Hi Lena, a firm that supplies mountain huts, clinics and wind-farm crews wants a cargo quadcopter from us. Their people work in pairs out of a van, with no workshop nearby. It has to carry 10 kg of goods in a closed box, take off at no more than 25 kg all up, and stay in the air for 35 minutes fully loaded. Their usual parcel is 220 x 170 x 105 mm, and it must go through the box's door. They also have payloads of their own that bolt on with four M5 screws on a 120 mm square, so keep that pattern.

With the rotors turning it must fit a clear circle of 2.2 m. In the van, battery and box still fitted, it gets a space 700 x 700 mm and 600 mm high. One person should get it from van to flight, and change battery or box, without tools. It flies in rain and dust, and it must take a 3 g pull-up and a level 3 g landing. If a motor dies, their mechanic changes it with hand tools and no soldering.

We expect to sell 200 a year. I'd like the build cost under 6,000 euro with one battery, so please spend money only where it buys something. We have the usual machine shop, sheet-metal work, printers and assembly benches, and we can call on moulders, composite shops, foundries, extruders, platers and board houses nearby. Tell me early if any of these numbers fight each other.

**Design reasoning**

**What 25 kg asks of four rotors**

Loaded, each rotor holds 25 x 9.81 / 4 = 61 N. The 3 g pull-up makes that 184 N, so I design each arm for 185 N at its motor. The largest rotors that fit the 2.2 m circle with some 85 mm between discs are about 860 mm. They would need a tenth less power than 762 mm ones, but they want longer arms and bigger motors, and leave no margin in the circle. I take 762 mm rotors on a 1,200 mm diagonal. Neighbouring axes are then 848 mm apart, which leaves 86 mm between discs, and the aircraft measures 1,962 mm over its tips.

One disc has 0.456 m². The ideal hover power is 61.3^1.5 / √(2 x 1.225 x 0.456) = 454 W, or 1.8 kW for four. With 65% for blades, motors and controllers together, that is 2.8 kW. I budget 3 kW. Fourteen cells of 3.7 V and 34 Ah hold 1.76 kWh, which is 35 minutes to empty. The cells alone weigh 14 x 0.41 = 5.7 kg, so the pack is the heaviest thing on board after the goods.

A small geared motor would be lighter, but its gears wear and need grease. I drive each propeller directly from an 85 x 15 mm outrunner of 100 rpm/V, which gives 0.095 N m per ampere. I estimate 65 N for 2.2 N m at 2,720 rpm, and 127 N for 4.4 N m at 3,800 rpm; a thrust stand must confirm both. The motor is rated at 2.6 N m, and its controller stops at 48 A, or 4.6 N m. Four peak thrusts make 508 N, twice the weight. Four screws on a 30 mm circle take the torque from bell to propeller, so the shaft carries no drive torque. Of its two 6001 bearings, the lower one takes the thrust.

Each blade turns on a pivot 34 mm from the axis, so that it folds. At 57 g, with its centre 171 mm from the rotor's axis, it pulls outward with 0.057 x 398² x 0.171 = 1.5 kN at full speed. This also straightens it. Blades are moulded in glass-filled nylon, 800 of each hand a year; carbon ones would be stiffer, but the price aim rules them out.

**Getting a two-metre machine into the van**

Arms that unplug would need a power connector at each joint, and four loose pieces in a van get lost. An arm that drops down turns about a horizontal pin, the axis about which thrust bends it, so its latch works against the full moment. I fold the arms sideways, 135 degrees about a vertical pin 290 mm from the centre. The moment there is 185 x 0.31 = 57 N m. Both halves of the joint have half-round tongues on a common 10 degree cone, and a sleeve with an M40 x 3 thread wedges them together. Six turns draw it back 18 mm, which clears the tongues by 5.5 mm. Folded, each arm's end lies on a rest on the next arm. With the blades turned in along the arms, the whole fits a space 631 mm square and 534 mm high.

The arms could be carbon or drawn aluminium. At the same wall, carbon in arms, deck, legs and skids would save about 0.4 kg of roughly 0.95 kg. That doesn't close the mass gap that I report below, so the price decides for aluminium. The inner tube is 35 x 1 mm in 6061. At its outer bolt hole, 490 mm from the rotor, it would see 90.7 N m / 685 mm³ = 132 MPa if the socket took no share, against a yield of about 240 MPa. The outer tube has a 0.8 mm wall, as its load is smaller: 42 N m and 59 MPa where the joint's spigot ends.

Power and CAN leads run inside the arms. Each bundle is coiled three times in the inner tube. The coil holds 79 mm of slack and the fold takes 36.

**Hub, pack and box**

Two plates with tube clamps would make a cheap hub, but a leaky one with many pieces. I mould it in glass-filled nylon, with four sockets, a cable well and a sealing rim in one piece. Each arm is glued in its socket and held by two M4 bolts through sleeves. These bolts also clamp a 1.5 mm aluminium deck on top, which serves the hub as its upper flange. The hub's tool, with a slide for each socket, is the dearest of the project.

A battery on top would lie over the satellite receiver, so the pack slides into a bay under the hub from the rear, and the cargo box hangs on rails below that. Both lock by two spring plungers that snap in by themselves. The second plunger's notch is 3 mm longer, so it also catches a pack that isn't pushed quite home.

The box is 254 mm square, rotationally moulded in polyethylene: a closed hollow body at 200 a year doesn't justify injection tools. Its doorway is routed afterwards, 193 mm wide and 120 mm high. The rails are printed in nylon, as 400 a year don't pay for a mould.

The legs lean 19 degrees for a 490 mm track. With the full 10 kg on board it weighs 26.3 kg, as I report below. At 3 g that is 774 N; I take 780 N, or 195 N a leg. If the skids slide, the leg bends by 195 x 94 mm = 18.4 N m just below the tube that is bonded inside it at the bay's bolt. In 18 x 0.8 mm tube that is 103 MPa, against a yield of about 500 MPa for 7075-T6. The bay ties left and right legs together through hollow outriggers. It is moulded in two shells that part along the middle, so each outrigger draws straight out of its tool.

**Other processes, and what they ask**

Joints, motor mounts, controller cases and motor bases are milled or turned in 6061, because they hold fits, threads or heat. Inside corners get cutter radii, and fits and bond faces are masked when they are anodised. The sleeve is the exception: it runs on bare aluminium and is hard anodised all over. Flat metal pieces are laser-cut. Mouldings are drafted, and holes across the draw are drilled in jigs. Stators, magnet rings, cells, bearings, avionics, connectors, plungers and door lock are bought.

**Assembly and repair**

Each arm is built and wired on the bench, then bonded into the hub and plugged into the power board. Deck, legs, bay, avionics and canopy follow, and propellers, box and battery come last. The motor's three leads end in ring lugs on screw posts under the controller's lid. To change a motor, the mechanic takes off propeller, fan cover, shaft nut and bell, opens the controller's lid, and undoes three lug screws and four M4 screws. The bell sits 0.02 mm tight on the shaft, so a small puller belongs in the kit.

**Where the numbers fight each other**

- 10 kg of goods within 25 kg: missed. My tally is 15.2 kg for the aircraft with cables and 1.05 kg for the box. At 25 kg it carries 8.7 kg, less the parachute that I ask for below; with 10 kg it takes off at 26.3 kg, plus the parachute. Carbon would save only 0.4 kg of at least 1.3 too many: may the goods shrink, or the take-off mass grow?
- 35 minutes loaded: missed with a reserve, and still to be tested. The budget gives 35 minutes to empty. With a fifth kept in reserve it is 28. Flying 35 with it takes a quarter more cells, 1.4 kg, which the 25 kg can't spare: would 28 do?
- 2.2 m circle: met, 1,962 mm.
- Van space: met without the parachute, 631 x 631 x 534 mm; with it, the height must be checked again.
- Parcel: met, through 193 x 120 mm into 248 mm of depth. Payload pattern: met, the box's plate has holes for four M5 screws on a 120 mm square.
- 3 g pull-up: to be tested. Four peak thrusts make only about 2 g, so 3 g must be proved on the ground. At the 26.3 kg above, each arm would see 194 N, 5% over my 185 N. The arm tubes still hold a single such pull by calculation, at 138 MPa, but fatigue at the edges of their bolt holes must be worked out before release; the joint, the hub and all that carries the pack and the box are still unproved.
- Level 3 g landing: to be tested. The legs hold by calculation. The bay is the thin spot, an estimated 62 MPa where damp nylon springs back from about 72, so it needs a drop test, with the parachute's mass on board. A 3 g landing on one skid, which is more than you ask for, would overload it. The bay holds battery and load, so it must be checked for cracks after any hard landing.
- No tools for battery or box: met, their plungers are pulled by hand. No tools for flight: not shown yet. The arms' sleeves turn by hand, but the torque that holds the joint's 57 N m must be worked out. Only friction keeps a sleeve from working loose, so it needs a catch, unless a vibration test shows that it stays tight. One person alone: to be tested. The battery's plungers sit 40 mm apart for one hand, but the box's pull out to opposite sides, and none can be parked open.
- Rain and dust: not met yet at the box's door, otherwise to be tested. The canopy and controllers have gaskets, the controllers' boards are potted, and the motors let water through. Vents would cool the hub but let spray in, so it has none and breathes through a 3 mm hole in its nose, with a membrane behind it. A grommet closes the gap round the camera's lead and a rubber frame the one round the main plug, and the belly cover is bedded in silicone. The closed hub must be tested for spray, dust and its own heat, and the contacts of battery and key for spray. The box's door has no gasket in the model yet; it needs one to keep the goods dry.
- Motor change without soldering: met.
- 6,000 euro: not costed. The build with one battery must be priced before release. Aluminium tube, moulded blades, the rotomoulded box and printed rails serve it; the hub's tool and the parachute work against it.

Two more risks are mine. A quadcopter that loses a rotor comes down. It could kill someone below, so it needs a parachute that fires by itself and stops the rotors, and clear ground wherever it flies too low for that to open. That need is missed so far: the parachute's size and mass, which cost goods, and its place are still to be worked out. And the blades' bending at full thrust must be proved on a whirl stand before anyone flies it.

The model below has no parachute yet. I hold back its release until it has one, the box's door has its gasket, the calculations and the price still owed above are worked out, and all the tests above are passed.

design.py (build123d, millimetres) builds the pieces and their assembly, and ends with product, the parts list, where each made piece names the folder of its shop programs. Its other words: bodies: what moves as one, the first standing still; joins: how the copies of a body hold; joints: a tree, each at 0 in the pose drawn; after: joints that move first; holds_by: the pair that keeps a setting, or hand, or load; stops: copies that meet at the end of a range; cables: drawn only; order: each copy with the way it comes from, and how far; show: about six seconds of the product at work; comes_out: pulls right out; bends: pressed aside as the other moves; carries: the load of its use; yearly: how many are made in a year; spec: the ratings, loads, sizes and flows of such a product; drives: what moves each axis; tools: tool points with their payload; balances: it walks, flies, swims or balances. Part 1 of 4:

FILE: design.py
"""Folding cargo quadcopter: 1200 mm wheelbase, rated for 10 kg of payload and 25 kg at take-off.

Body pieces have x toward the nose. Arm pieces have x outward along the tube and z = 0 on its axis.
"""
import functools
import math

from build123d import *


# Airframe
WHEELBASE, ARM_Z, HEADING = 1200, 450, 225
MOTOR_R = WHEELBASE / 2
ARM_ANGLES = (45, 135, 225, 315)
CLEAR = {2.5: 2.9, 3: 3.4, 4: 4.5, 5: 5.5}
PITCH = {2.5: 0.45, 3: 0.5, 4: 0.7, 5: 0.8, 6: 1, 8: 1}
INSERT_L = {3: 4, 4: 6}
BLEND_R, DRAFT, CREASE = 5.2, 1, 25  # milled inside corners; degrees on moulded walls; degrees from which a moulded corner is rounded

# Hub and canopy, heights from the arm axis
NOSE, NOSE_W, FLANK_X, FLANK, WAIST = 139, 56, 69, 126, 105
BELLY, FLOOR, RIM, BROW = -30, -25, 24, 39
ROOF, ROOF_IN, SPINE = 62, 52, 3
TUCK, HUB_WALL, FLOOR_T, CANOPY_WALL, LIP = 9, 2.3, 2, 1.5, (2.45, 3.9)
SKIRT_X, SKIRT_Z, CHEEK_W, CHEEK_L = 115, 2, 32, 24
BREATHER, BLANK_SCREWS = (3, -30, -14), [(106, -24), (106, 24)]  # a hole in the nose, with a membrane behind it; two blanked accessory sockets
SOCKET_D, SOCKET_END, SADDLE_WALL, COLLAR_D, COLLAR_L = 41.6, 140, 1.8, 41, 8
RIB_T, RIBS_R, GUSSETS = 1.4, range(75, 121, 9), (-12, -4, 4, 12)
PAD_T, PAD_PLAN = 4.4, [(-13.5, -12.5), (13.5, -12.5), (16, -9), (18, -2), (18, 11.5), (-18, 11.5), (-18, -2), (-16, -9)]
ARM_BOLTS, CANOPY_SCREW_R = (82, 110), 124.5
CANOPY_WELL, CANOPY_BOSS, CANOPY_SLOT = 7.2, 10.6, 4.2  # each screw floats 0.6 in and out, by which hub and canopy may shrink unlike
SPRUE_D, SPRUE_R, SPRUE_ANGLE = 5, 73, 78  # the hub's sprue is cut off a pad between the ribs, clear of the belly cover
WELL_R, HATCH_R, HATCH_SCREW_R, COVER_D, COVER_T = 66, 54, 60, 132, 1.5
GASKET_T, GASKET_GAP, GASKET_IN = 2, 1.4, (2.5, 6)
DECK_T, DECK_W, DECK_CORNER, DECK_SHELVES, DECK_SCREW_R, DECK_BOLT_D = 1.5, 172, 5, (240, 44, 6), 79, 4.2
DECK_HATCH, BRIDGE_SCREWS, DECK_NUT_D = (100, 94, 16), [(x, y) for x in (-57, 57) for y in (-17, 17)], 4.2
BRIDGE, BRIDGE_T, BRIDGE_WINDOW, BRIDGE_WINDOW_PITCH = (126, 48, 5), 2, (30, 20, 5), 36
# Each arm bolt clamps the deck on a sleeve that keys the tube. The sleeve is shorter than the hub by more than the moulding strays,
# so the bolt's washer pinches the socket before it lands on the sleeve
ARM_SLEEVE, ARM_PINCH = (6, 4.2, 45), 0.4
BOLT_SEAT, BOLT_WELL = RIM - ARM_SLEEVE[2] - ARM_PINCH, 9.4
WASHER = {3: (6, 0.5), 4: (9, 0.8), 8: (16, 1.6)}  # captive under screw heads and nuts: diameter and thickness
PDB_AF, PDB_Z, PDB_SCREW_R, BOARD_T, PLUG_R = 96, -10, 39, 1.6, 38
MAIN_PLUG, MAIN_PITCH, MAIN_PIN_D, MAIN_SIGNAL_X = (17, 24, 33), 11, 5, 6.5
PLUG_SEAL = (5, 3, 0.3)  # the rubber frame round the main plug: width, thickness and bite
PLUG_PIN_R, PLUG_PITCH, PLUG_PIN_D = 29, 7.2, 2.8  # XT60
FC, GNSS_X, RADIO_X, MODULE_Y = (72, 46, 18), -104, 101, 62
DAMPER, DAMPER_SPOTS = (10, 10), [(x, y) for x in (-26, 26) for y in (-17, 17)]  # 75 g bounce on them at 20 Hz, under the rotors' 36 to 127 Hz
CAMERA_X, CAMERA_Z, CAMERA_W, CAMERA_SCREWS = 122, -53, 34, [(118, -9), (118, 9)]
BRACKET_T, BRACKET_X, BRACKET_R, CAMERA_LEAD_X = 1.5, (110, 128), 1.5, 98

TUBE_D, TUBE_WALL, OUTER_WALL = 35, 1, 0.8
TUBE_R = TUBE_D / 2
INNER_FROM, FOLD_R = 68, 290
SLACK_R, SLACK_TURNS = 9, 3  # the leads' coil in each inner tube
LEAD_PHASES, ANCHOR_T = (158, 202, 235), 4  # plus, minus and CAN pass the arm bolts on the hinge pin's side

# Fold joint, x from the pin
PIN_Y, PIN_D, KNUCKLE_R, LUG_Z, FOLD = -26, 5, 7, (16, 23), 135
FITTING_X, FITTING_D, RING_X, RING_R, CHEEK_Y = -60, 41.2, (-14, -7), 23, -31
FITTING_SCREWS, SEAT_X = (-52, -25), 6.5
SIGHT_SLOT, KNUCKLE_GROOVES, KNUCKLE_GROOVE = (16, 10), (-7.5, -2.5, 2.5, 7.5), (2, 1.5)  # the slot shows the tube's bond
TUBE_STOP, WAY_D, WAY_CHAMFER, SPLIT_Y = -12, 30, 1.5, (-1.4, 0.1)
TONGUE_D, TONGUE_END, CONE_X, CONE, RELIEF_FROM = 42, 21, 11.5, 10, 17
LOCK_D, LOCK_PITCH, LOCK_X, LOCK_TURNS, NECK_D = 40, 3, (26, 37), 6, 35.8  # M40 x 3
SPIGOT_D, SPIGOT_END, DOWEL_X, DOWEL_HOLE = TUBE_D - 2 * OUTER_WALL - 0.2, 82, 45, 3.1
INNER_WAY, SPIGOT_BORE, SPIGOT_BORE_X = 33, 31.4, (48, 54)  # the spigot thins where the tube has taken over its load
BUSH_D, BUSH_L, BUSH_FLANGE = 7, 8, (11, 0.7)
KNUCKLE_Z = LUG_Z[0] - 0.8
SLEEVE_D, SLEEVE_X, TAIL_D, TAIL_X, STEP_D, STEP_BREAK = 46, (8.5, 61), 41.5, (50, 55), 43.5, 0.4
TAIL_BORE, RELIEF_D, RELIEF_X, SEAL_X, SEAL_GROOVE = 35.5, 42.6, (40, 50), 55.4, (38.3, 2.6)
SLEEVE_PLAY = 0.15  # in mouth and thread, with room for the hard anodising that keeps them from galling on the hinge
REST_W, REST_T, REST_ROOT, REST_TIP, REST_Z, REST_SCREW_Z, REST_SEAT = 12, 4, 5.4, 58, -22, 11, 24
REST_PAD, REST_DIMPLE = (12, 14, 3), 5  # when folded, the next arm's stud rides over the pad and drops into its hole

# Motor mount and lamp, x from the motor's axis
MOUNT_X, MOUNT_R, MOUNT_TOP, NECK_X, TUBE_END = (-38, 46), 20, 20, 29, 40
PAD_D, PAD_Z, PILOT_Z, PILOT_BORE, PILOT_GAP = 52, 23, 26, 23, 0.2
EAR_X, EAR_W, EAR_Z, SLIT, SLIT_END, SAW_D, SAW_Z = (-27, 15), 14, -29, 2, 6, 50, -40
PINCH_X, PINCH_Z, PINCH_FLAT = (-15, 3), -24.3, -20.3
WINDOWS_X, WINDOW, WINDOW_Z = (-23, -3, 17), (11, 9, 3), 12.5
DIMPLES_X, DIMPLE, DIMPLE_Z = (-33, -13, 7), (3, 1.5), 9
MOTOR_SCREWS = [(x, y) for x in (-16, 16) for y in (-14, 14)]
SADDLE_WINDOW, SADDLE_WINDOW_X, SADDLE_FLOOR = (8, 19, 3.2), 19.5, 12  # under the motor, down to the tube
SEAM_GROOVE = (0.6, 0.3)  # round the barrel, where the neck begins
KEY_SCREW_X, KEY_SCREW_DIP, MOUNT_BORE = 35, 30, TUBE_D + 0.2
STUD_X, STUD_DIP = 43, 67
FOOT_X, FOOT_SOLE_X, FOOT_W, FOOT_Z, FOOT_WALL = (-37, 25), (-32, 19), 31, (-32, -15), 1.6
FOOT_SCREWS, FOOT_RIM, FOOT_DRAINS = [(-23, 4), (11, -4)], (1.2, 1), (42, 21)
LENS_D, LENS_H, LENS_WALL, LENS_SCREW_R, LENS_FLUTES, LAMP_D, LAMP_WAY = 38, 14, 1.8, 13, 10, 33, 20

# Speed controller
ESC_X, ESC_W, ESC_Z, ESC_SLOPE = (-146, -56), 40, (8, 32.2), 30
ESC_ROOM, ESC_ROOM_W, ESC_FLOOR, ESC_GLAND_X, GLAND_D = (-137, -63), 36, 19.5, -126, 16
TONGUE_X, TONGUE_Z, CHEEK_Z, PHASE_SLOT = -27.5, 22, 26.5, 24
ESC_POCKET, ESC_POCKET_Z, ESC_DRAIN = ((-149.5, -139), 30), 23, ((-54, -41), 28)  # from below, and through the tongue: lengths and widths
ESC_SCREWS = [(-32.5, -13.5), (-32.5, 13.5)]
LID_SCREWS, LID_THREAD = [(x, y) for x in (-141, -59.5) for y in (-15, 15)], 6.2
LID_Z, LID_T, LID_END, HUMP_X, HUMP_TOP_X, HUMP_W, HUMP_Z = 33, 2, -50, -103, (-141, -114), 38.4, 43
LID_BOSS, LID_GASKET_T, LID_GASKET_X = 4.6, 1, (-136.5, -63.5)  # bosses stop the lid when its gasket is squeezed by a fifth
STRAP_X, STRAP_W, STRAP_T, STRAP_SCREW_Y, STRAP_Z, ESC_LUG_Z = -141, 14, 2, 23, (-3, 7), 17
STRAP_GROOVE, GROOVE_SAW, GROOVE_DIP = (3, 0.6), 20, 36  # the groove runs out with its cutter
HEAT_PAD_X, HEAT_PAD_T, PHASE_PAD = (-102, -71), 1, (-67, 7)
BOARD_SCREWS, BOARD_SEAT, BOSS_W, BOSS_IN, BOSS_UNDER = [(x, y) for x in (-106, -67) for y in (-14, 14)], 0.8, 6, 11.2, 14.5
# The motor's leads end in ring lugs, screwed to posts that stand out of the potting
PHASE_D, PHASE_SEAL_T, POTTING_Z, POST, RING_LUG, LUG_BARREL, LUG_BARREL_X = 3.2, 4, 25.5, (5, 5), (5.6, 0.8), 4.4, (3.6, 9.6)

# Motor: 85 x 15 stator, 36 slots, 42 poles, 100 rpm/V
MOTOR_D, BASE_Z, BASE_WALL, SPOKES, SPOKE_W, SPOKE_Z = 97, (27, 41), 1.2, 6, 3, 32
NOTCH_W, NOTCH_Z, RIM_HOLE, RIM_HOLE_Z, RIM_HOLE_ANGLES = 16, 33, 5, 31.5, (161, 199)
STATOR_D, STATOR_BORE, STACK_Z, SLOTS, POLES, COIL_END = 85, 56, (37, 52), 36, 42, 2.5
TOWER_D, TOWER_Z, BASE_FLOOR, SHOULDER_D, LIP_D = 32, 54.5, 28, 59, 24.5
BASE_VENT, BASE_VENT_R, BASE_VENT_ANGLES = 7, 21, (68, 90, 112)  # the trough round the tower drains beside the mount
SHAFT_D, BEARING_D, BEARING_W, BEARINGS_Z = 12, 28, 8, (PILOT_Z, 44.5)  # 6001
SHAFT_HEAD, SHAFT_END_D, SHAFT_TOP, UNDERCUT, SHAFT_HOLLOW = (16, 2), 9, 65.5, (11.5, 2), (7, 25)
# The nut, at 15 N m (9 kN), draws the bell on to a tight seat and clamps it on a hardened collar, which spreads the shoulder's load to 50 MPa
SHAFT_PRESS, SHOULDER_Z, THRUST_COLLAR = 0.02, 54, (18, 9.1, 2.5)
STUD_M, STUD_PITCH, STUD_TOP, STUD_RELIEF, STUD_HEX = 8, 1.25, 80, (6.2, 2.5), (4, 5)  # a key holds the shaft while its nut is tightened
BEARING_SEAT = BEARING_D - 0.025  # P7, tight when hot; it closes the race by 0.007, so the bearings have C3 play
SLIDING_D, SLIDING_Z = SHAFT_D - 0.02, PILOT_Z + BEARING_W + 1  # the upper bearing slides under its spring
BELL_Z, RING_D, CEILING, CEILING_D, VENT_SILL = (41.5, 61.5), 93.5, 55.5, 91.5, 56.5
VANES, VANE_W, VANE_R, BOSS_D, BOSS_Z, FAN_D, FAN_T = 12, 2.4, 20, 20, 66, 95, 1

PROP_D, PIVOT_R, PROP_PCD = 762, 34, 30
YOKE_Z = BELL_Z[1] + FAN_T
YOKE_T, YOKE_W, ROOT_D, ROOT_T, SHIM_T, STRAP_PLATE_T, PIVOT_D = 7.5, 30, 22, 6.5, 0.5, 3, 8
BLADE_SPRING_H, YOKE_SLOT, YOKE_SLOT_X = 0.6, (16, 8), 16.5
ROOT_Z = YOKE_Z + YOKE_T + BLADE_SPRING_H + SHIM_T + ROOT_T / 2
YOKE_TOP = ROOT_Z + ROOT_T / 2 + SHIM_T
ROOT_GAP, BLADE_SWING = 0.3, 91
HEEL_X = 0.6 - ROOT_D / 2  # a flat on the root's heel keeps the gate's stub inside the circle that the root sweeps
BLADE_L = PROP_D / 2 - PIVOT_R
CAMBER = 0.045  # of the chord
# from the pivot: leading edge, trailing edge, pitch angle, thickness, edge land, rise
BLADE = [(6, 8, -8, 0, 5.4, 2, 0), (15, 11, -11, 0, 5.4, 2, 0), (30, 16, -19, 10, 5.1, 1.4, 0), (50, 21, -29, 18, 4.8, 1, 0.5),
         (85, 23, -32, 19, 4.5, 0.9, 1), (150, 20, -27, 14, 4, 0.9, 2), (255, 16, -19, 10, 3, 0.9, 4), (335, 11, -12, 8, 2.2, 0.9, 5.5),
         (BLADE_L, 7, -8, 8, 1.6, 0.9, 5.7)]

TRACK, LEAN, LEG_PITCH, LEG_D, SKID_D, GEAR_WALL = 490, 19, 115, 18, 20, 0.8
SKID_L, CAP_D, CAP_L, CAP_END = 428, 28, 54, 4
LEG_FROM, LEG_TOP, RUNGS, LEG_BOLT = 11, 434, (120, 320), 413
LEG_SEAT, DOUBLER = LEG_D + 0.15, (16.2, 14, 60)  # a bonded tube gives back the section that the bay's bolt takes
FLANGE, FLANGE_SCREWS, LEG_SOCKET_D, LEG_SOCKET_L, LEG_FLATS = (31, 23, 4), (24, 16), 22, 31, 20.4
RUNG_COLLAR, RUNG_BAR, RUNG_SLIT, RUNG_SCREW_X = (23, 20), (11, 14), 2.2, 42
RUNG_POCKETS, RUNG_POCKET = (-30, -10, 10, 30), (16, 6)
TEE_L, TEE_H, TEE_WALL, TEE_GAP, TEE_EAR = 38, 33, 2.2, 0.25, 3.4
TEE_SCREWS, PEG_D, PEG_Z = [(14.4, 28), (15, 16)], 4, 23

# Battery bay and pack, heights from the bay's underside
BAY_Z, BAY_L, BAY_W, BAY_H, BAY_CHAMFER, BAY_CORNER, BAY_WALL = 276, 212, 168, 102, 12, 5, 2.2
BAY_DRAFT, OUTRIGGER_T, PAD_H, SEAM_LUG = 0.85, 13, 4, (9, 4, 7)
# The outriggers tie the legs together in a landing: each foot reaches down to the flank's chamfer, which leads the pull into the floor
OUTRIGGER = [(-1, BAY_CHAMFER + 0.5, 68), (10, 20, 54), (24, 23, 50), (52, 29, 45)]  # out from the wall, lower and upper edge
SEAM_SCREWS = [(x, BAY_H + 4.4) for x in (-90, 0, 70)] + [(x, -4.4) for x in (-90, 0)]
FLANK_SCREW, FLOOR_SCREW = (97, 97), (92, 67)  # blanked accessory sockets at the bay's front corners: on each flank, and under the floor
PACK_X, PACK_PLAY, PACK_WALL, PACK_SEAM, PACK_FRAMES = (-131, 88), 0.4, 2, BAY_H / 2, (-100, -25, 50)
LAP_H, LAP_T, LAP_PLAY = 2.5, 0.95, 0.2  # the cover's lip laps over the tray's tongue, in sealant
PACK_VENT, PACK_VENT_X = (3, 12, 0.3), -118  # a hole at the tray's lowest point, and the membrane on it
# Each cell swells by up to 6% into the foam between it and the next, and so keeps its pitch; a fold gives its tabs 3 mm of slack
CELLS, CELL, CELL_Z, CELL_PITCH, SEPARATOR = 14, (202, 9.8, 87), 9, 10.8, (194, 80, 1.5)
TAB_L, TAB_W, TAB_T, TAB_FOLD, TABS_Z = 6, 20, 0.4, 3, (13, 54)
STACK_W = (CELLS - 1) * CELL_PITCH + CELL[1]
CELL_ROOM, SIDE_PAD, SIDE_PADS_X = 151, (50, 66, 6), (-53, 12)
CELL_STOP, CELL_GUSSETS = 12, range(-60, 61, 20)  # gusseted walls take the cells' weight and shocks off their tabs
PACK_NOSE, HANDLE, HANDLE_BAR = (9, 5, 3), (40, 112), 9  # the nose's length, its ramp at each side and its taper above and below
CELL_PAD, CELL_PADS_T = (68, 136), (6, 2)  # under and over the cells
BUFFER = (13, 140, TAB_L)  # between the two rows of tabs
CELL_X = PACK_X[0] + PACK_WALL + 1.2
# The board's edges stand in slots of the gussets, and its socket has a flange on each side of the front wall: the case takes the mating force
PACK_BOARD_X, PACK_BOARD, SHROUD, SHROUD_FLANGE = CELL_X + CELL[0] + TAB_L, (142.5, 71), (32, 16), (37, 21, 1.5)
PORT_PLAY, PORT_LEAN = 0.2, 0.6  # round the socket; the window's sides lean 4 degrees, where the mould's halves shut
NOSE_SCREWS, HANDLE_SCREWS = [(78, y) for y in (-75.6, 75.6)], [(-138, side * (HANDLE[1] + HANDLE_BAR) / 2) for side in (1, -1)]
PLUG_AT, PLUG_X, PLUG_PINS, SOCKET_SCREWS, SOCKET_SEAT = (-52, PACK_SEAM), 93, 16, 38, -72
KEY_X, KEY_Z, KEY_SCREWS, KEY_PAD, LEAD_X = 85, PACK_SEAM, 42, 3, 95
ROOF_HOLES, ROOF_LEADS, POWER_PIN = [(10, 96.5, PLUG_AT[0]), (6, 96.5, PLUG_AT[0] + 12)], (6.5, 3), (7, 11)  # each lead passes a grommet
# Pack and box each have two plungers that spring shut. The second one's notch is longer: it also catches what isn't pushed quite home
LATCH_X, LATCH_OFF_SEAM, PLUNGER_L, STROKE, LATCH_SPARE, NOTCHES = -88, 20, 13.5, 5, 0.6, [(-2.15, 2.15), (-2.15, 5.15)]

# Cargo box and its coupling
BOX_W, BOX_Z, BOX_SHOULDER, BOX_H, BOX_TOP, BOX_CHAMFER, BOX_R, BOX_WALL = 254, 70, 142, 194, 140, 7, 9, 3
PAYLOAD_SQUARE, BACKING = 120, (132, 12, 2)  # payload face: four M5
PLATE, PLATE_Z, PLATE_TONGUE, PLATE_WINDOW = (156, 162, 3), BOX_Z + BOX_H, (39, 19), 108
TONGUE_RAMP, PLATE_EAR, PLATE_GRIP = (8, 4.6), (6, 86), (38, 104, 8)  # ears keep it from going in backward; the grip is level with the rails
RAIL_L, RAIL_Y, RAIL_LIP, RAIL_WALL, RAIL_PLAY, RAIL_SCREWS = 176, 65.2, 76, 3.6, 0.5, [(x, 70.6) for x in (-62, 0, 62)]
RAIL_FLARE = (10, 3, 2.4)  # the mouth's length, and how far it opens up and down
BLOCK, BLOCK_PIN_X, BLOCK_SCREWS = (29, 48, 14), 100, [(86, -17), (86, 17)]
# The door is hinged at its side; its sizes are height and width, its places are measured across the rear wall
DOOR, DOOR_FROM, OPENING, OPENING_FROM, DOOR_MID, LOCK_AT = (127, 204, 1.5), 25, (120, 193), 30.5, 73, 205.5
HINGE_L, HINGE_OUT, HINGE_AT, HINGE_SCREWS_UP, HINGE_SCREWS_AT = 110, 3.5, 21.5, (-42, 0, 42), (13.5, 38.5)
DOOR_SWING, LOCK_BARREL = 191.7, (12, 10.5)  # double-D barrel

UP, DOWN = (Align.CENTER, Align.CENTER, Align.MIN), (Align.CENTER, Align.CENTER, Align.MAX)
CUT, KEEP = Mode.SUBTRACT, Mode.INTERSECT


def tan(degrees):
    return math.tan(math.radians(degrees))


def polar(r, degrees):
    return r * math.cos(math.radians(degrees)), r * math.sin(math.radians(degrees))


def facing(point, normal):
    """A seat at that point, its z along the normal."""
    return Location(Plane(point, z_dir=normal))


def inset(points, by):
    """An anticlockwise polygon with each side moved inward."""
    corners = [Vector(p) for p in points]
    inward = [Vector(0, 0, 1).cross(b - a).normalized() for a, b in zip(corners, corners[1:] + corners[:1])]
    moved = [p + (m + n) * (by / (1 + m.dot(n))) for p, m, n in zip(corners, inward[-1:] + inward, inward)]
    return [(p.X, p.Y) for p in moved]


def outline(points, plane=Plane.XY):
    with BuildSketch(plane) as sketch:
        Polygon(*points, align=None)
    return sketch.sketch


def half_section(profile, axis=Axis.Z):
    """The sketch to revolve, from (diameter, station) points."""
    if axis == Axis.X:
        return outline([(s, d / 2) for d, s in profile])
    return outline([(d / 2, s) for d, s in profile], Plane.XZ)


def block(xs, ys, zs, mode=Mode.ADD):
    with Locations((sum(xs) / 2, sum(ys) / 2, sum(zs) / 2)):
        Box(abs(xs[1] - xs[0]), abs(ys[1] - ys[0]), abs(zs[1] - zs[0]), mode=mode)


def across(width):
    return -width / 2, width / 2


def bosses(d, height, seats):
    with Locations(*seats):
        Cylinder(d / 2, height, align=UP)


def holes(d, depth, seats):
    with Locations(*seats):
        Cylinder(d / 2, depth, align=DOWN, mode=CUT)


def tapped(m, depth, seats):
    """Blind threads, with the tap drill's run-out below them."""
    holes(m, depth, seats)
    holes(m - PITCH[m], depth + 2 * PITCH[m], seats)


def insert_holes(m, seats):
    holes(m + 1, INSERT_L[m], seats)
    holes(m + 0.4, INSERT_L[m] + 1.5, seats)


def seats_at(spots, z, down=False):
    return [Pos(x, y, z) * Rot(180 * down, 0, 0) for x, y in spots]


# Frames
BODY = Rot(0, 0, HEADING)
HUB = BODY * Pos(0, 0, ARM_Z)
BAY = BODY * Pos(0, 0, BAY_Z)
BOX = BODY * Pos(0, 0, BOX_Z)
ARMS = [Pos(0, 0, ARM_Z) * Rot(0, 0, 90 * k) for k in range(4)]
FOLDS = [arm * Pos(FOLD_R, 0, 0) for arm in ARMS]
PODS = [arm * Pos(MOTOR_R, 0, 0) for arm in ARMS]
PROPS = [pod * Rot(0, 0, 90) for pod in PODS]
SIDES = [Rot(0, 0, a) * Pos(0, TRACK / 2, CAP_D / 2) * Rot(LEAN, 0, 0) for a in (0, 180)]
LEGS = [side * Pos(x, 0, 0) for side in SIDES for x in across(LEG_PITCH)]
HUB_PLAN = [(NOSE, -NOSE_W), (NOSE, NOSE_W), (FLANK_X, FLANK), (0, WAIST), (-FLANK_X, FLANK), (-NOSE, NOSE_W),
            (-NOSE, -NOSE_W), (-FLANK_X, -FLANK), (0, -WAIST), (FLANK_X, -FLANK)]
HUB_R = (NOSE + NOSE_W) / math.sqrt(2)

# Screw seats that two pieces share
ARM_BOLT_SPOTS = [polar(r, a) for a in ARM_ANGLES for r in ARM_BOLTS]
CANOPY_SPOTS = [polar(CANOPY_SCREW_R, a) for a in ARM_ANGLES]
DECK_SPOTS = [polar(DECK_SCREW_R, a) for a in range(0, 360, 90)]
HATCH_SPOTS = [polar(HATCH_SCREW_R, a) for a in range(0, 360, 90)]
PDB_SPOTS = [polar(PDB_SCREW_R, a) for a in range(0, 360, 90)]
FLANGE_SPOTS = [(x, y) for x in across(FLANGE_SCREWS[0]) for y in across(FLANGE_SCREWS[1])]
PROP_SPOTS = [polar(PROP_PCD / 2, a) for a in range(45, 360, 90)]
PIVOT_SPOTS = [(PIVOT_R, 0), (-PIVOT_R, 0)]
STRAP_SPOTS = [(STRAP_X, -STRAP_SCREW_Y), (STRAP_X, STRAP_SCREW_Y)]
LENS_SPOTS = [(LENS_SCREW_R, 0), (-LENS_SCREW_R, 0)]
PAYLOAD_SPOTS = [(x, y) for x in across(PAYLOAD_SQUARE) for y in across(PAYLOAD_SQUARE)]
RAIL_SPOTS = [(x, side * y) for side in (1, -1) for x, y in RAIL_SCREWS]
LEG_PADS = [Pos(0, 0, -ARM_Z) * leg * Pos(0, 0, LEG_TOP) for leg in LEGS]
FITTING_SEATS = [Rot(a, 0, 0) * Pos(x, 0, FITTING_D / 2) for x in FITTING_SCREWS for a in range(0, 360, 90)]
REST_SEATS = [facing((0, REST_SEAT, z), (0, 1, 0)) for z in (-REST_SCREW_Z, REST_SCREW_Z)]
PINCH_SEATS = [facing((x, -EAR_W / 2, PINCH_Z), (0, -1, 0)) for x in PINCH_X]
LOCATING_SEATS = [Rot(side * (90 + KEY_SCREW_DIP), 0, 0) * Pos(KEY_SCREW_X, 0, MOUNT_R) for side in (1, -1)]
STUD_SEAT = Rot(90 + STUD_DIP, 0, 0) * Pos(STUD_X, 0, MOUNT_R)
LAMP_SEAT = Pos(MOUNT_X[1], 0, 0) * Rot(0, 90, 0)
OUTRIGGER_SEATS = [Pos(0, 0, -BAY_Z) * leg * facing((0, -RUNG_COLLAR[0] / 2, RUNGS[1]), (0, 1, 0)) for leg in LEGS]
SOCKET_SEATS = [facing((LEAD_X - 1, SOCKET_SEAT, PLUG_AT[1] + z), (0, 1, 0)) for z in across(SOCKET_SCREWS)]
KEY_SEATS = [facing((KEY_X, -BAY_W / 2 - KEY_PAD, KEY_Z + z), (0, -1, 0)) for z in across(KEY_SCREWS)]
LATCH_SEATS = [facing((LATCH_X, -BAY_W / 2 + BAY_WALL - PLUNGER_L - LATCH_SPARE, PACK_SEAM + side * LATCH_OFF_SEAM), (0, -1, 0)) for side in (1, -1)]
CORNER_SEATS = [seat for side in (-1, 1) for seat in (facing((FLANK_SCREW[0], side * BAY_W / 2, FLANK_SCREW[1]), (0, side, 0)),
                                                      facing((FLOOR_SCREW[0], side * FLOOR_SCREW[1], -PAD_H), (0, 0, -1)))]
RAIL_TOP = BAY_Z - PAD_H - PLATE_Z
BLOCK_SEATS = [facing((BLOCK_PIN_X, side * BLOCK[1] / 2, PLATE[2] / 2), (0, side, 0)) for side in (1, -1)]
REAR = Location(Plane((-BOX_W / 2, -BOX_W / 2, DOOR_MID), x_dir=(0, 0, 1), z_dir=(-1, 0, 0)))
HINGE_SPOTS = [[(up, at) for up in HINGE_SCREWS_UP] for at in HINGE_SCREWS_AT]


# ---- Hub

def faceted(plan, rows):
    """A solid with flat facets, through copies of a plan that are inset at each height."""
    rings = [[(x, y, z) for x, y in inset(plan, by)] for z, by in rows]
    facets = [[a[i - 1], a[i], b[i], b[i - 1]] for a, b in zip(rings, rings[1:]) for i in range(len(plan))]
    return Solid(Shell([Face(Wire.make_polygon(corners)) for corners in (rings[0][::-1], *facets, rings[-1])]))


def drafted(plan, zs, degrees=DRAFT):
    """A prism that narrows upward by the draft, or widens if that is negative."""
    return faceted(plan, [(zs[0], 0), (zs[1], (zs[1] - zs[0]) * tan(degrees))])


def oblong(xs, ys):
    return [(xs[0], ys[0]), (xs[1], ys[0]), (xs[1], ys[1]), (xs[0], ys[1])]


def posts(d, height, seats, degrees=DRAFT, mode=Mode.ADD):
    """Drafted bosses or cores, d across at their seats and wider behind them."""
    with Locations(*seats):
        Cone(d / 2 + height * tan(degrees), d / 2, height, align=DOWN, mode=mode)


def creases(solid):
    """The ridges at which two faces meet at a marked angle."""
    normals = {}
    for face in solid.faces():
        for edge in face.edges():
            normals.setdefault(edge, []).append(face.normal_at(edge @ 0.5))
    return [edge for edge, pair in normals.items() if pair[0].get_angle(pair[-1]) > CREASE and not solid.is_inside(edge @ 0.5 + (pair[0] - pair[-1]) * 0.05)]


def blended(room, wall, where=lambda span: True, share=0.5):
    """A room with its corners rounded by a share of the wall round it; where tells which corners, by the box that each spans."""
    corners = {solid: [edge for edge in creases(solid) if where(edge.bounding_box())] for solid in room.solids()}
    return [solid.fillet(share * wall, edges) if edges else solid for solid, edges in corners.items()]


@functools.cache
def hub_skin(wall=0.0):
    """Hub and canopy as one faceted body, or the room that a wall leaves inside it."""
    rows = [(BELLY, TUCK + wall), (0, wall), (BROW - 0.7 * wall, wall + BROW * tan(DRAFT)), (ROOF - wall, ROOF_IN + 0.2 * wall)]
    chin = NOSE - TUCK
    jaw = Vector(*inset(HUB_PLAN, TUCK)[1], BELLY) + Vector(*polar(CHEEK_L, 135))
    with BuildPart() as skin:
        add(faceted(HUB_PLAN, rows))
        for side in (1, -1):
            a, b, c = Vector(NOSE, side * NOSE_W, 0), Vector(chin, side * CHEEK_W, BELLY), Vector(jaw.X, side * jaw.Y, BELLY)
            split(bisect_by=Plane(a, z_dir=(c - a).cross(b - a) * -side).offset(-wall), keep=Keep.BOTTOM)
    return skin.part


def above_seam(gap=0.0):
    """The canopy's side of the seam, which dips at the nose."""
    far = 2 * NOSE
    line = [(-far, RIM), (SKIRT_X, RIM), (NOSE - 2.2, SKIRT_Z), (far, SKIRT_Z)]
    return outline([(x, z + gap) for x, z in line] + [(far, far), (-far, far)], Plane.XZ)


def at_legs(plan, top, degrees, lift, keep):
    """At each leg, a drafted prism that is cut off square to the leg."""
    with BuildPart() as prism:
        add(drafted(plan, (BELLY - (keep == Keep.BOTTOM), top), degrees))
        split(bisect_by=Plane(Pos(0, 0, LEG_PADS[0].position.Z) * Rot(LEAN, 0, 0)).offset(lift), keep=keep)
    return [Pos(pad.position.X, pad.position.Y) * Rot(0, 0, 180 * (pad.position.Y < 0)) * prism.part for pad in LEG_PADS]


def at_arms(shape):
    return [Rot(0, 0, a) * shape for a in ARM_ANGLES]


def leg_pads():
    return at_legs(PAD_PLAN, -1, -DRAFT, -2.5, Keep.TOP)


def hub_room():
    """The room above the floor, round the arm sockets, the cable well, the deck's posts and the webs that tie them to the well and the waist."""
    with BuildPart() as bays:
        add(faceted(HUB_PLAN, [(FLOOR + FLOOR_T, LIP[1] + 0.55), (RIM, LIP[1])]))
        add(hub_skin(HUB_WALL), mode=KEEP)
        add(hub_spine(), mode=CUT)
        add(drafted(oblong(across(2.8), across(2 * WAIST)), (FLOOR + 1, RIM)), mode=CUT)
        add(drafted(oblong(across(2 * DECK_SCREW_R), across(2.8)), (FLOOR + 1, RIM)), mode=CUT)
        posts(7.6, RIM - FLOOR - 1, seats_at(DECK_SPOTS, RIM), 0.6, CUT)
    with BuildPart() as room:
        add(blended(bays.part, HUB_WALL, lambda span: span.min.Z < RIM - 0.1))
        add(at_legs([(x, y + 20 * (y > 0)) for x, y in PAD_PLAN], -1, DRAFT, PAD_T, Keep.BOTTOM), mode=CUT)
        with BuildPart():
            add(at_legs(inset(PAD_PLAN, HUB_WALL), -2, -DRAFT, PAD_T, Keep.TOP))
            add(hub_spine(), mode=CUT)
    return room.part


def hub_pockets():
    """The pockets between the ribs under the floor, which run square to each arm."""
    rim = hub_skin(RIB_T).faces().sort_by(Axis.Z)[0].outer_wire().order_edges()
    plan = [tuple(edge @ 0)[:2] for edge in rim]
    if sum(x * v - y * u for (x, y), (u, v) in zip(plan, plan[1:] + plan[:1])) < 0:
        plan.reverse()
    with BuildPart() as pockets:
        add(drafted(plan, (BELLY, FLOOR)))
        for r in RIBS_R:
            square = [polar(r * math.sqrt(2), a) for a in range(0, 360, 90)]
            add(drafted(inset(square, -RIB_T / 2), (BELLY, FLOOR), -DRAFT) - drafted(inset(square, RIB_T / 2), (BELLY, FLOOR)), mode=CUT)
        add(leg_pads(), mode=CUT)
    return pockets.part


def socket_saddle():
    """An arm's socket on its two walls."""
    r = SOCKET_D / 2
    with BuildPart() as saddle:
        with BuildSketch(Plane.YZ.offset(WELL_R - 8)):
            with BuildLine():
                CenterArc((0, 0), r, 0, 180)
                Polyline((-r, 0), (-r - 0.3, FLOOR), (-r - 0.2, BELLY), (r + 0.2, BELLY), (r + 0.3, FLOOR), (r, 0))
            make_face()
        extrude(amount=HUB_R - WELL_R + 8)
        add(Rot(0, 0, -ARM_ANGLES[0]) * hub_skin(1.0), mode=KEEP)
    return saddle.part


@functools.cache
def hub_spine():
    """The four arm sockets, and the cable well as an unbroken ring between them."""
    with BuildPart() as spine:
        revolve(half_section([(0, BELLY), (2 * WELL_R + 5.4, BELLY), (2 * WELL_R + 5.6, FLOOR), (2 * WELL_R + 4.4, RIM), (0, RIM)]), Axis.Z)
        add(at_arms(socket_saddle()))
    return spine.part


def well_room():
    floor = BELLY + HUB_WALL
    with BuildPart() as room:
        posts(2 * WELL_R - 1.2, RIM - floor, [Pos(0, 0, floor) * Rot(180, 0, 0)], 0.67)
    return blended(room.part, HUB_WALL, lambda span: span.max.Z < 0)


def socket_trench():
    """What the mould takes from under a socket: a trench, and the bays between the gussets at its mouth."""
    half, wall_r, zs = SOCKET_D / 2 - SADDLE_WALL, HUB_R - TUCK - 2, (BELLY - 1, -5)
    with BuildPart() as trench:
        add(drafted(oblong((WELL_R - 5, wall_r - 2.2), across(2 * half)), zs))
        posts(2 * WELL_R + 5.3, -BELLY, [Pos(0, 0, BELLY - 1) * Rot(180, 0, 0)], 0.6, CUT)
        add(drafted(oblong((wall_r, SOCKET_END + 5), across(2 * half)), zs))
        for y in GUSSETS:
            add(drafted(oblong((wall_r - 1, SOCKET_END + 6), (y - 1, y + 1)), zs, -DRAFT), mode=CUT)
        holes(SOCKET_D, 2 * SOCKET_END, [facing((2 * SOCKET_END, 0, 0), (1, 0, 0))])
        posts(BOLT_WELL + 3.6, -BELLY, seats_at([(r, 0) for r in ARM_BOLTS], BELLY - 1, down=True), mode=CUT)
    return Part(blended(trench.part, SADDLE_WALL, lambda span: span.max.Z > BELLY - 0.9 and span.min.X < SOCKET_END, 0.25))  # a larger round would thicken the socket's flanks


MOUTHS = [Rot(0, 0, a) * facing((SOCKET_END, 0, 0), (1, 0, 0)) for a in ARM_ANGLES]
LEG_SCREW_SEATS = [pad * seat for pad in LEG_PADS for seat in seats_at(FLANGE_SPOTS, 0, down=True)]
BREATHER_HOLE = (BREATHER[0], 8, facing((NOSE, *BREATHER[1:]), (1, 0, 0)))


def socket_core():
    """The slide that cores a socket, a little under the tube's size."""
    depth, mouth = SOCKET_END - INNER_FROM, TUBE_D - 0.1
    end = mouth - 2 * depth * tan(0.6)
    with BuildPart() as core:
        revolve(half_section([(0, 20), (mouth, 20), (mouth, 0), (end, -depth), (WAY_D, -depth), (WAY_D - 0.3, -depth - 9), (0, -depth - 9)]), Axis.Z)
    return core.part


@functools.cache
def hub_moulding():
    well_floor, seat = BELLY + HUB_WALL, RIM + GASKET_GAP
    root = [(SOCKET_END - 0.2, -13), (HUB_R - TUCK - 1, -13), (HUB_R - TUCK - 1, BELLY), (HUB_R - TUCK + 1.5, BELLY), (SOCKET_END - 0.5, -20)]
    with BuildPart() as hub:
        add(hub_skin())
        extrude(above_seam(), 2 * FLANK, both=True, mode=CUT)
        add(faceted(HUB_PLAN, [(1, LIP[0] - 0.4), (RIM, LIP[0])]))
        add(leg_pads())
        add(hub_pockets(), mode=CUT)
        add(hub_spine())
        add(hub_room(), mode=CUT)
        # The sockets' mouths, with gussets under them
        bosses(SOCKET_D, 16, [mouth * Rot(180, 0, 0) for mouth in MOUTHS])
        add(at_arms(extrude(outline(root, Plane.XZ), 16, both=True, mode=Mode.PRIVATE)))
        # Cable well, and the ribs that tie it to the wall
        add(at_arms(drafted(oblong((WELL_R, HUB_R - 3), across(2.4)), (TUBE_R + 1, RIM))))
        add(well_room(), mode=CUT)
        add(at_arms(socket_trench()), mode=CUT)
        # Bosses
        posts(10.4, RIM - TUBE_R, seats_at(ARM_BOLT_SPOTS, RIM))
        posts(7.6, seat - TUBE_R, seats_at(CANOPY_SPOTS, seat))
        posts(4, RIM - FLOOR - 7.5, seats_at(DECK_SPOTS, RIM - 7.5), 0.6, CUT)
        posts(7.6, 5, seats_at(HATCH_SPOTS, BELLY + 6.5))
        posts(10.6, FLOOR - BELLY + 1, seats_at(CAMERA_SCREWS, BELLY, down=True))
        posts(7.6, FLOOR - BELLY + 1, seats_at(BLANK_SCREWS, BELLY, down=True))
        posts(SPRUE_D, FLOOR - BELLY + 1, seats_at([polar(SPRUE_R, SPRUE_ANGLE)], BELLY, down=True))
        add(at_legs(oblong(across(FLANGE[0] + 1), (-FLANGE[1] / 2, 30)), -1, DRAFT, 0, Keep.BOTTOM), mode=CUT)
        with Locations(*MOUTHS):
            add(socket_core(), mode=CUT)
        holes(CLEAR[4], RIM - BELLY, seats_at(ARM_BOLT_SPOTS, RIM))
        posts(BOLT_WELL, BOLT_SEAT - BELLY, seats_at(ARM_BOLT_SPOTS, BOLT_SEAT), mode=CUT)
        insert_holes(3, seats_at(CANOPY_SPOTS, seat) + seats_at(DECK_SPOTS, RIM) + seats_at(HATCH_SPOTS + CAMERA_SCREWS + BLANK_SCREWS, BELLY, down=True))
        holes(2 * HATCH_R, HUB_WALL, [Pos(0, 0, well_floor)])
        holes(6, FLOOR_T, [Pos(CAMERA_LEAD_X, 0, FLOOR + FLOOR_T)])
    return hub.part


def make_hub():
    seat, depth, way = TUBE_D + 0.1, INNER_FROM - SOCKET_END, WAY_D - 1
    with BuildPart() as bore:
        revolve(half_section([(0, 0), (seat + 1.5, 0), (seat, -0.75), (seat, depth), (way, depth - (seat - way) / 2 * tan(31)), (0, depth - 2)]), Axis.Z)
    with BuildPart() as hub:
        add(hub_moulding())
        with Locations(*MOUTHS):
            add(bore.part, mode=CUT)
        holes(4, PAD_T + 2.5, LEG_SCREW_SEATS)
        holes(ARM_SLEEVE[0], RIM - BOLT_SEAT, seats_at(ARM_BOLT_SPOTS, RIM))
        holes(*BREATHER_HOLE[:2], [BREATHER_HOLE[2]])
    return hub.part

def make_canopy():
    seat = RIM + GASKET_GAP
    crest = [(NOSE - ROOF_IN - 4, 0), (50, 26), (-58, 26), (ROOF_IN - NOSE + 4, 10), (ROOF_IN - NOSE + 4, -10), (-58, -26), (50, -26)]
    with BuildPart() as canopy:
        add(hub_skin())
        extrude(above_seam(0.3), 2 * FLANK, both=True, mode=KEEP)
        add(faceted(crest, [(ROOF, 0), (ROOF + SPINE, 2 * SPINE)]))
        with BuildPart(mode=CUT):  # the room inside, with a ledge for the gasket and four screw wells
            add(faceted(HUB_PLAN, [(0, 0), (seat, 0)]))
            add(drafted(inset(HUB_PLAN, LIP[1] - 0.2), (seat, ROOF)))
            add(hub_skin(CANOPY_WALL), mode=KEEP)
            add(faceted(crest, [(ROOF - CANOPY_WALL, 0.5), (ROOF + SPINE - CANOPY_WALL, 2 * SPINE + 0.5)]))
            posts(CANOPY_BOSS, ROOF - seat, seats_at(CANOPY_SPOTS, seat, down=True), mode=CUT)
        posts(CANOPY_WELL, ROOF - seat, seats_at(CANOPY_SPOTS, seat + 2, down=True), mode=CUT)
        with BuildSketch(Plane.XY.offset(seat)), PolarLocations(CANOPY_SCREW_R, 4, ARM_ANGLES[0]):
            SlotOverall(CANOPY_SLOT, CLEAR[3])
        extrude(amount=2, mode=CUT)
    return canopy.part


def make_gasket():
    with BuildPart() as gasket:
        with BuildSketch():
            Polygon(*inset(HUB_PLAN, GASKET_IN[0]), align=None)
            Polygon(*inset(HUB_PLAN, GASKET_IN[1]), align=None, mode=CUT)
        extrude(amount=GASKET_T)
    return gasket.part


def make_deck():
    """The frame's top flange: a ring from arm to arm, with a shelf for the radio and one for the satellite receiver."""
    with BuildPart() as deck:
        with BuildSketch() as sheet:
            Rectangle(DECK_W, DECK_W)
            chamfer(sheet.vertices(), DECK_CORNER)
            RectangleRounded(*DECK_SHELVES)
            fillet([v for v in sheet.vertices() if abs(v.X) < DECK_W / 2 + 1], DECK_CORNER)
            with Locations(*ARM_BOLT_SPOTS):
                Circle(DECK_BOLT_D / 2, mode=CUT)
            with Locations(*DECK_SPOTS):
                Circle(CLEAR[3] / 2, mode=CUT)
            RectangleRounded(*DECK_HATCH, mode=CUT)  # a hand reaches the power board's plugs and fuse here
            with Locations(*BRIDGE_SCREWS):
                Circle(DECK_NUT_D / 2, mode=CUT)
        extrude(amount=DECK_T)
    return deck.part


def make_deck_bridge():
    with BuildPart() as bridge:
        with BuildSketch():
            RectangleRounded(*BRIDGE)
            with Locations(*BRIDGE_SCREWS, *DAMPER_SPOTS):
                Circle(CLEAR[3] / 2, mode=CUT)
            with GridLocations(BRIDGE_WINDOW_PITCH, 0, 3, 1):
                RectangleRounded(*BRIDGE_WINDOW, mode=CUT)
        extrude(amount=BRIDGE_T)
    return bridge.part


def make_belly_cover():
    with BuildPart() as cover:
        with BuildSketch():
            RegularPolygon(COVER_D / 2, 8, major_radius=False, rotation=22.5)
            with Locations(*HATCH_SPOTS, *PDB_SPOTS):
                Circle(CLEAR[3] / 2, mode=CUT)
            RectangleRounded(MAIN_PLUG[0] + 0.8, MAIN_PLUG[1] + 0.8, 2, mode=CUT)
        extrude(amount=COVER_T)
    return cover.part


def make_plug_seal():
    """A rubber frame, stuck on the belly cover, that grips the main plug."""
    width, thick, bite = PLUG_SEAL
    with BuildPart() as seal:
        with BuildSketch():
            RectangleRounded(MAIN_PLUG[0] + 2 * width, MAIN_PLUG[1] + 2 * width, 5)
            RectangleRounded(MAIN_PLUG[0] - 2 * bite, MAIN_PLUG[1] - 2 * bite, 1.7, mode=CUT)
        extrude(amount=thick)
    return seal.part


def make_power_board():
    with BuildPart() as board:
        with BuildSketch():
            RegularPolygon(PDB_AF / 2, 8, major_radius=False, rotation=22.5)
            with Locations(*PDB_SPOTS):
                Circle(1.6, mode=CUT)
            with PolarLocations(PLUG_PIN_R, 4, ARM_ANGLES[0]), GridLocations(0, PLUG_PITCH, 1, 2):
                Circle(PLUG_PIN_D / 2, mode=CUT)
            with GridLocations(0, MAIN_PITCH, 1, 2):
                Circle(MAIN_PIN_D / 2, mode=CUT)
        extrude(amount=BOARD_T)
    return board.part


def make_camera_bracket():
    half, drop = CAMERA_W / 2, BELLY - CAMERA_Z + 6
    with BuildPart() as bracket:
        with BuildSketch(Plane.YZ.offset(BRACKET_X[0])) as section:
            with Locations((0, -drop)):
                RectangleRounded(CAMERA_W + 2 * BRACKET_T, 2 * drop, BRACKET_R + BRACKET_T)
                RectangleRounded(CAMERA_W, 2 * (drop - BRACKET_T), BRACKET_R, mode=CUT)
            split(section.faces(), Plane.XZ.offset(drop), Keep.BOTTOM)
        extrude(amount=BRACKET_X[1] - BRACKET_X[0])
        holes(CLEAR[3], BRACKET_T, seats_at(CAMERA_SCREWS, 0))
        holes(CLEAR[3], 2 * (half + BRACKET_T), [facing((CAMERA_X, half + BRACKET_T, CAMERA_Z - BELLY), (0, 1, 0))])
    return bracket.part


# ---- Arm and fold joint

def tube(d, wall, stations, axis=Axis.X):
    revolve(half_section([(d - 2 * wall, stations[0]), (d, stations[0]), (d, stations[1]), (d - 2 * wall, stations[1])], axis), axis)


def make_root_collar():
    grip = TUBE_D - 0.8
    with BuildPart() as collar:
        revolve(half_section([(grip, 0), (COLLAR_D, 0), (COLLAR_D - 0.4, COLLAR_L - 1.2), (COLLAR_D - 2.4, COLLAR_L), (grip, COLLAR_L)]), Axis.Z)
    return collar.part


INNER_L, OUTER_L = FOLD_R + TUBE_STOP - INNER_FROM, MOTOR_R + TUBE_END - FOLD_R - LOCK_X[1]
INNER_HOLES = ([(ARM_SLEEVE[0], TUBE_D, Pos(r - INNER_FROM, 0, TUBE_R)) for r in ARM_BOLTS]
               + [(3.2, TUBE_D, Rot(a, 0, 0) * Pos(FOLD_R + x - INNER_FROM, 0, TUBE_R)) for x in FITTING_SCREWS for a in (0, 90)])
OUTER_HOLES = [(DOWEL_HOLE, 5, Pos(DOWEL_X - LOCK_X[1], 0, TUBE_R)), (GLAND_D, 8, Pos(OUTER_L - TUBE_END + ESC_GLAND_X, 0, TUBE_R)),
               *[(2.6, 5, Pos(OUTER_L - TUBE_END, 0, 0) * seat * Pos(0, 0, TUBE_R - MOUNT_R)) for seat in LOCATING_SEATS]]
LEG_HOLES = [(d, LEG_D, facing((0, LEG_D / 2, s), (0, 1, 0))) for d, s in ((PEG_D + 0.1, PEG_Z), (4.2, RUNGS[1]), (3.2, LEG_BOLT))]
SKID_HOLES = [(PEG_D + 0.1, SKID_D, facing((x, SKID_D / 2, 0), (0, 1, 0))) for x in across(LEG_PITCH)]


def drilled_tube(d, wall, stations, drilled, axis=Axis.X):
    with BuildPart() as part:
        tube(d, wall, stations, axis)
        for size, depth, seat in drilled:
            holes(size, depth, [seat])
    return part.part


def make_inner_tube():
    return drilled_tube(TUBE_D, TUBE_WALL, (0, INNER_L), INNER_HOLES)


def make_outer_tube():
    return drilled_tube(TUBE_D, OUTER_WALL, (0, OUTER_L), OUTER_HOLES)


def make_lead_anchor():
    """A slit rubber disc that closes on the leads as it is pressed into the tube, and bears on an arm bolt's sleeve."""
    with BuildPart() as anchor:
        with BuildSketch():
            Circle(TUBE_R - TUBE_WALL + 0.3)
            for phase, d in zip(LEAD_PHASES, (4.4, 4.4, 3)):
                with PolarLocations(SLACK_R, 1, phase):
                    Circle(d / 2, mode=CUT)
                    Rectangle(TUBE_R, 0.6, align=(Align.MIN, Align.CENTER), mode=CUT)
        extrude(amount=ANCHOR_T)
    return anchor.part


def cone_d(x):
    """Both tongues lie on this cone, so that the sleeve draws them together."""
    return TONGUE_D - 2 * (x - CONE_X) * tan(CONE)


def sight_slot():
    with BuildSketch(Plane.XY.offset(-FITTING_D / 2)) as slot:
        with Locations((sum(FITTING_SCREWS) / 2, 0)):
            SlotOverall(*SIGHT_SLOT)
    return slot.sketch


def make_inner_hinge():
    lug_in = PIN_Y + KNUCKLE_R
    with BuildPart() as half:
        # Lugs and the cheek between them, which stops the fold
        with BuildSketch(Plane.XY.offset(-LUG_Z[1])) as plan:
            Polygon((RING_X[0], 0), (RING_X[0], CHEEK_Y + 5), (RING_X[1], CHEEK_Y), (-3, PIN_Y - KNUCKLE_R), (KNUCKLE_R, PIN_Y - KNUCKLE_R),
                    (KNUCKLE_R, lug_in), (RING_X[1], lug_in), (RING_X[1], 0), align=None)
            fillet(plan.vertices().group_by(Axis.X)[-1].sort_by(Axis.Y)[0], KNUCKLE_R - 0.5)
        extrude(amount=2 * LUG_Z[1])
        block((RING_X[1], KNUCKLE_R), (lug_in, 2 * PIN_Y), across(2 * LUG_Z[0]), CUT)
        # Socket, ring and the half-round tongue
        revolve(half_section([(0, FITTING_X), (FITTING_D, FITTING_X), (FITTING_D, RING_X[0]), (0, RING_X[0])], Axis.X), Axis.X)
        with BuildPart():
            revolve(half_section([(0, RING_X[0]), (2 * RING_R, RING_X[0]), (2 * RING_R, SEAT_X), (TONGUE_D, SEAT_X), (TONGUE_D, CONE_X),
                                  (cone_d(TONGUE_END), TONGUE_END), (0, TONGUE_END)], Axis.X), Axis.X)
            block((RING_X[0], TONGUE_END), (0, RING_R), across(2 * RING_R), KEEP)
            block((RING_X[1], TONGUE_END), (-1, SPLIT_Y[1]), across(2 * RING_R), CUT)
        revolve(half_section([(0, FITTING_X), (TUBE_D + 1.1, FITTING_X), (TUBE_D + 0.1, FITTING_X + 0.5), (TUBE_D + 0.1, TUBE_STOP), (INNER_WAY, TUBE_STOP),
                              (INNER_WAY, TONGUE_END), (0, TONGUE_END)], Axis.X), Axis.X, mode=CUT)
        holes(PIN_D, 2 * LUG_Z[1], [Pos(0, PIN_Y, LUG_Z[1])])
        extrude(sight_slot(), FITTING_D / 2, mode=CUT)
        holes(3, 5, FITTING_SEATS)
        holes(3, 17, REST_SEATS)
    return half.part


OUTER_PROFILE = [(SPIGOT_D - 1.2, SPIGOT_END), (SPIGOT_D, SPIGOT_END - 1), (SPIGOT_D, LOCK_X[1]), (NECK_D, LOCK_X[1]), (LOCK_D, LOCK_X[1] - 2.1),
                 (LOCK_D, LOCK_X[0]), (NECK_D, LOCK_X[0]), (NECK_D, RELIEF_FROM), (cone_d(RELIEF_FROM), RELIEF_FROM), (TONGUE_D, CONE_X), (TONGUE_D, KNUCKLE_R)]
OUTER_BORE = [(SPIGOT_BORE, SPIGOT_END), (SPIGOT_BORE, SPIGOT_BORE_X[1]), (WAY_D, SPIGOT_BORE_X[0])]


def make_outer_hinge():
    with BuildPart() as half:
        revolve(half_section([(0, SPIGOT_END), *OUTER_PROFILE, (TONGUE_D, RING_X[1]), (0, RING_X[1])], Axis.X), Axis.X)
        with BuildSketch(Plane.YZ.offset(-KNUCKLE_R)) as web:
            Circle(TONGUE_D / 2)
            with Locations((PIN_Y / 2, 0)):
                Rectangle(-PIN_Y, 2 * KNUCKLE_Z)
            fillet([v for v in web.vertices() if PIN_Y + 1 < v.X < 0 and abs(abs(v.Y) - KNUCKLE_Z) < 0.01], BLEND_R)
        extrude(amount=2 * KNUCKLE_R)
        block((RING_X[1], TONGUE_END), (SPLIT_Y[0], RING_R), across(2 * RING_R), CUT)
        # Knuckle, with the heel that meets the inner half's cheek when folded
        with BuildSketch(Plane.XY.offset(-KNUCKLE_Z)):
            with BuildLine():
                heel = CenterArc((0, PIN_Y), KNUCKLE_R, 180, FOLD) @ 1
                Polyline(heel, (KNUCKLE_R, PIN_Y - KNUCKLE_R * tan(90 - FOLD / 2)), (KNUCKLE_R, PIN_Y), (-KNUCKLE_R, PIN_Y))
            make_face()
        extrude(amount=2 * KNUCKLE_Z)
        for z in KNUCKLE_GROOVES:
            block(across(2 * KNUCKLE_R), (2 * PIN_Y, PIN_Y - KNUCKLE_R + KNUCKLE_GROOVE[1]), [z + w for w in across(KNUCKLE_GROOVE[0])], CUT)
        revolve(half_section([(0, SPIGOT_END), *OUTER_BORE, (WAY_D, RING_X[1]), (0, RING_X[1])], Axis.X), Axis.X, mode=CUT)
        with Locations(facing((RING_X[1], 0, 0), (1, 0, 0))):  # the leads bend over this edge
            Cone(WAY_D / 2 + WAY_CHAMFER, WAY_D / 2, WAY_CHAMFER, align=UP, mode=CUT)
        holes(BUSH_D, 2 * KNUCKLE_Z, [Pos(0, PIN_Y, KNUCKLE_Z)])
        holes(DOWEL_HOLE, 5, [Pos(DOWEL_X, 0, TUBE_R)])
    return half.part


SLEEVE_OUTSIDE = [(SLEEVE_D - 1, SLEEVE_X[0]), (SLEEVE_D, SLEEVE_X[0] + 0.5), (SLEEVE_D, TAIL_X[0]), (STEP_D + STEP_BREAK / 2, TAIL_X[1] - STEP_BREAK),
                  (STEP_D - 1.5 * STEP_BREAK, TAIL_X[1]), (TAIL_D, TAIL_X[1]), (TAIL_D, SLEEVE_X[1] - 1), (TAIL_D - 2, SLEEVE_X[1])]
SLEEVE_MOUTH = [(TONGUE_D + 1.1, SLEEVE_X[0]), (TONGUE_D + SLEEVE_PLAY, SLEEVE_X[0] + 0.5), (TONGUE_D + SLEEVE_PLAY, CONE_X - SLEEVE_PLAY / 2 / tan(CONE))]


def make_lock_sleeve():
    groove = [SEAL_X + w for w in across(SEAL_GROOVE[1])]
    with BuildPart() as sleeve:
        bore = [*SLEEVE_MOUTH, (LOCK_D, CONE_X + (TONGUE_D - LOCK_D) / 2 / tan(CONE)), (LOCK_D, RELIEF_X[0]), (RELIEF_D, RELIEF_X[0]), (RELIEF_D, RELIEF_X[1]),
                (TAIL_BORE, RELIEF_X[1]), (TAIL_BORE, groove[0]), (SEAL_GROOVE[0], groove[0]), (SEAL_GROOVE[0], groove[1]), (TAIL_BORE, groove[1]), (TAIL_BORE, SLEEVE_X[1])]
        revolve(half_section(SLEEVE_OUTSIDE + bore[::-1], Axis.X), Axis.X)
    return sleeve.part


BUSH_OUTSIDE = [(BUSH_D - 0.6, -BUSH_L), (BUSH_D - 0.03, -BUSH_L + 0.6), (BUSH_D - 0.03, 0), (BUSH_FLANGE[0], 0), (BUSH_FLANGE[0], BUSH_FLANGE[1])]


def make_hinge_bush():
    with BuildPart() as bush:
        revolve(half_section([(PIN_D, -BUSH_L), *BUSH_OUTSIDE, (PIN_D, BUSH_FLANGE[1])]), Axis.Z)
    return bush.part


def rest_moulding():
    back = RING_R + REST_T
    with BuildPart() as rest:
        with BuildSketch(Plane.YZ) as section:
            Polygon((9, REST_Z - 1.4), (back, REST_Z - REST_ROOT), (REST_TIP - 2, REST_Z - REST_T), (REST_TIP, REST_Z - 2), (REST_TIP, REST_Z), (back - 1, REST_Z),
                    (REST_SEAT, REST_Z + 3), (REST_SEAT, -7), (back, -4), (back, 4), (REST_SEAT, 7), (REST_SEAT, 16), (17, 21), (14, 21), (14, 0), (9, 0), align=None)
            Circle(RING_R, mode=CUT)
            with Locations(polar(RING_R + 4.7, -47)):
                Circle(2.8, mode=CUT)
        extrude(section.sketch, REST_W / 2, both=True, taper=0.6)
    return rest.part


def make_arm_rest():
    with BuildPart() as rest:
        add(rest_moulding())
        holes(CLEAR[3], 8, REST_SEATS)
    return rest.part


REST_PAD_AT = Pos(0, REST_TIP - REST_PAD[1] / 2, REST_Z)
FOLDED = Pos(0, PIN_Y, 0) * Rot(0, 0, -FOLD) * Pos(MOTOR_R - FOLD_R, -PIN_Y, 0)


def make_rest_pad():
    stud = ((FOLDS[0] * REST_PAD_AT).inverse() * FOLDS[1] * FOLDED * STUD_SEAT).position
    with BuildPart() as pad:
        with BuildSketch():
            RectangleRounded(*REST_PAD[:2], 1)
            with Locations((stud.X, stud.Y)):
                Circle(REST_DIMPLE / 2, mode=CUT)
        extrude(amount=REST_PAD[2])
    return pad.part


# ---- Motor pod

def mount_windows(side):
    with BuildSketch(Plane.XZ.offset(-side * MOUNT_R)) as windows:
        with Locations(*[(x, WINDOW_Z) for x in WINDOWS_X]):
            RectangleRounded(*WINDOW[:2], 2.2)
    return windows.sketch


def saddle_windows():
    with BuildSketch(Plane.XY.offset(SADDLE_FLOOR)) as windows:
        Circle(PILOT_BORE / 2)
        with PolarLocations(SADDLE_WINDOW_X, 2):
            RectangleRounded(*SADDLE_WINDOW)
    return windows.sketch
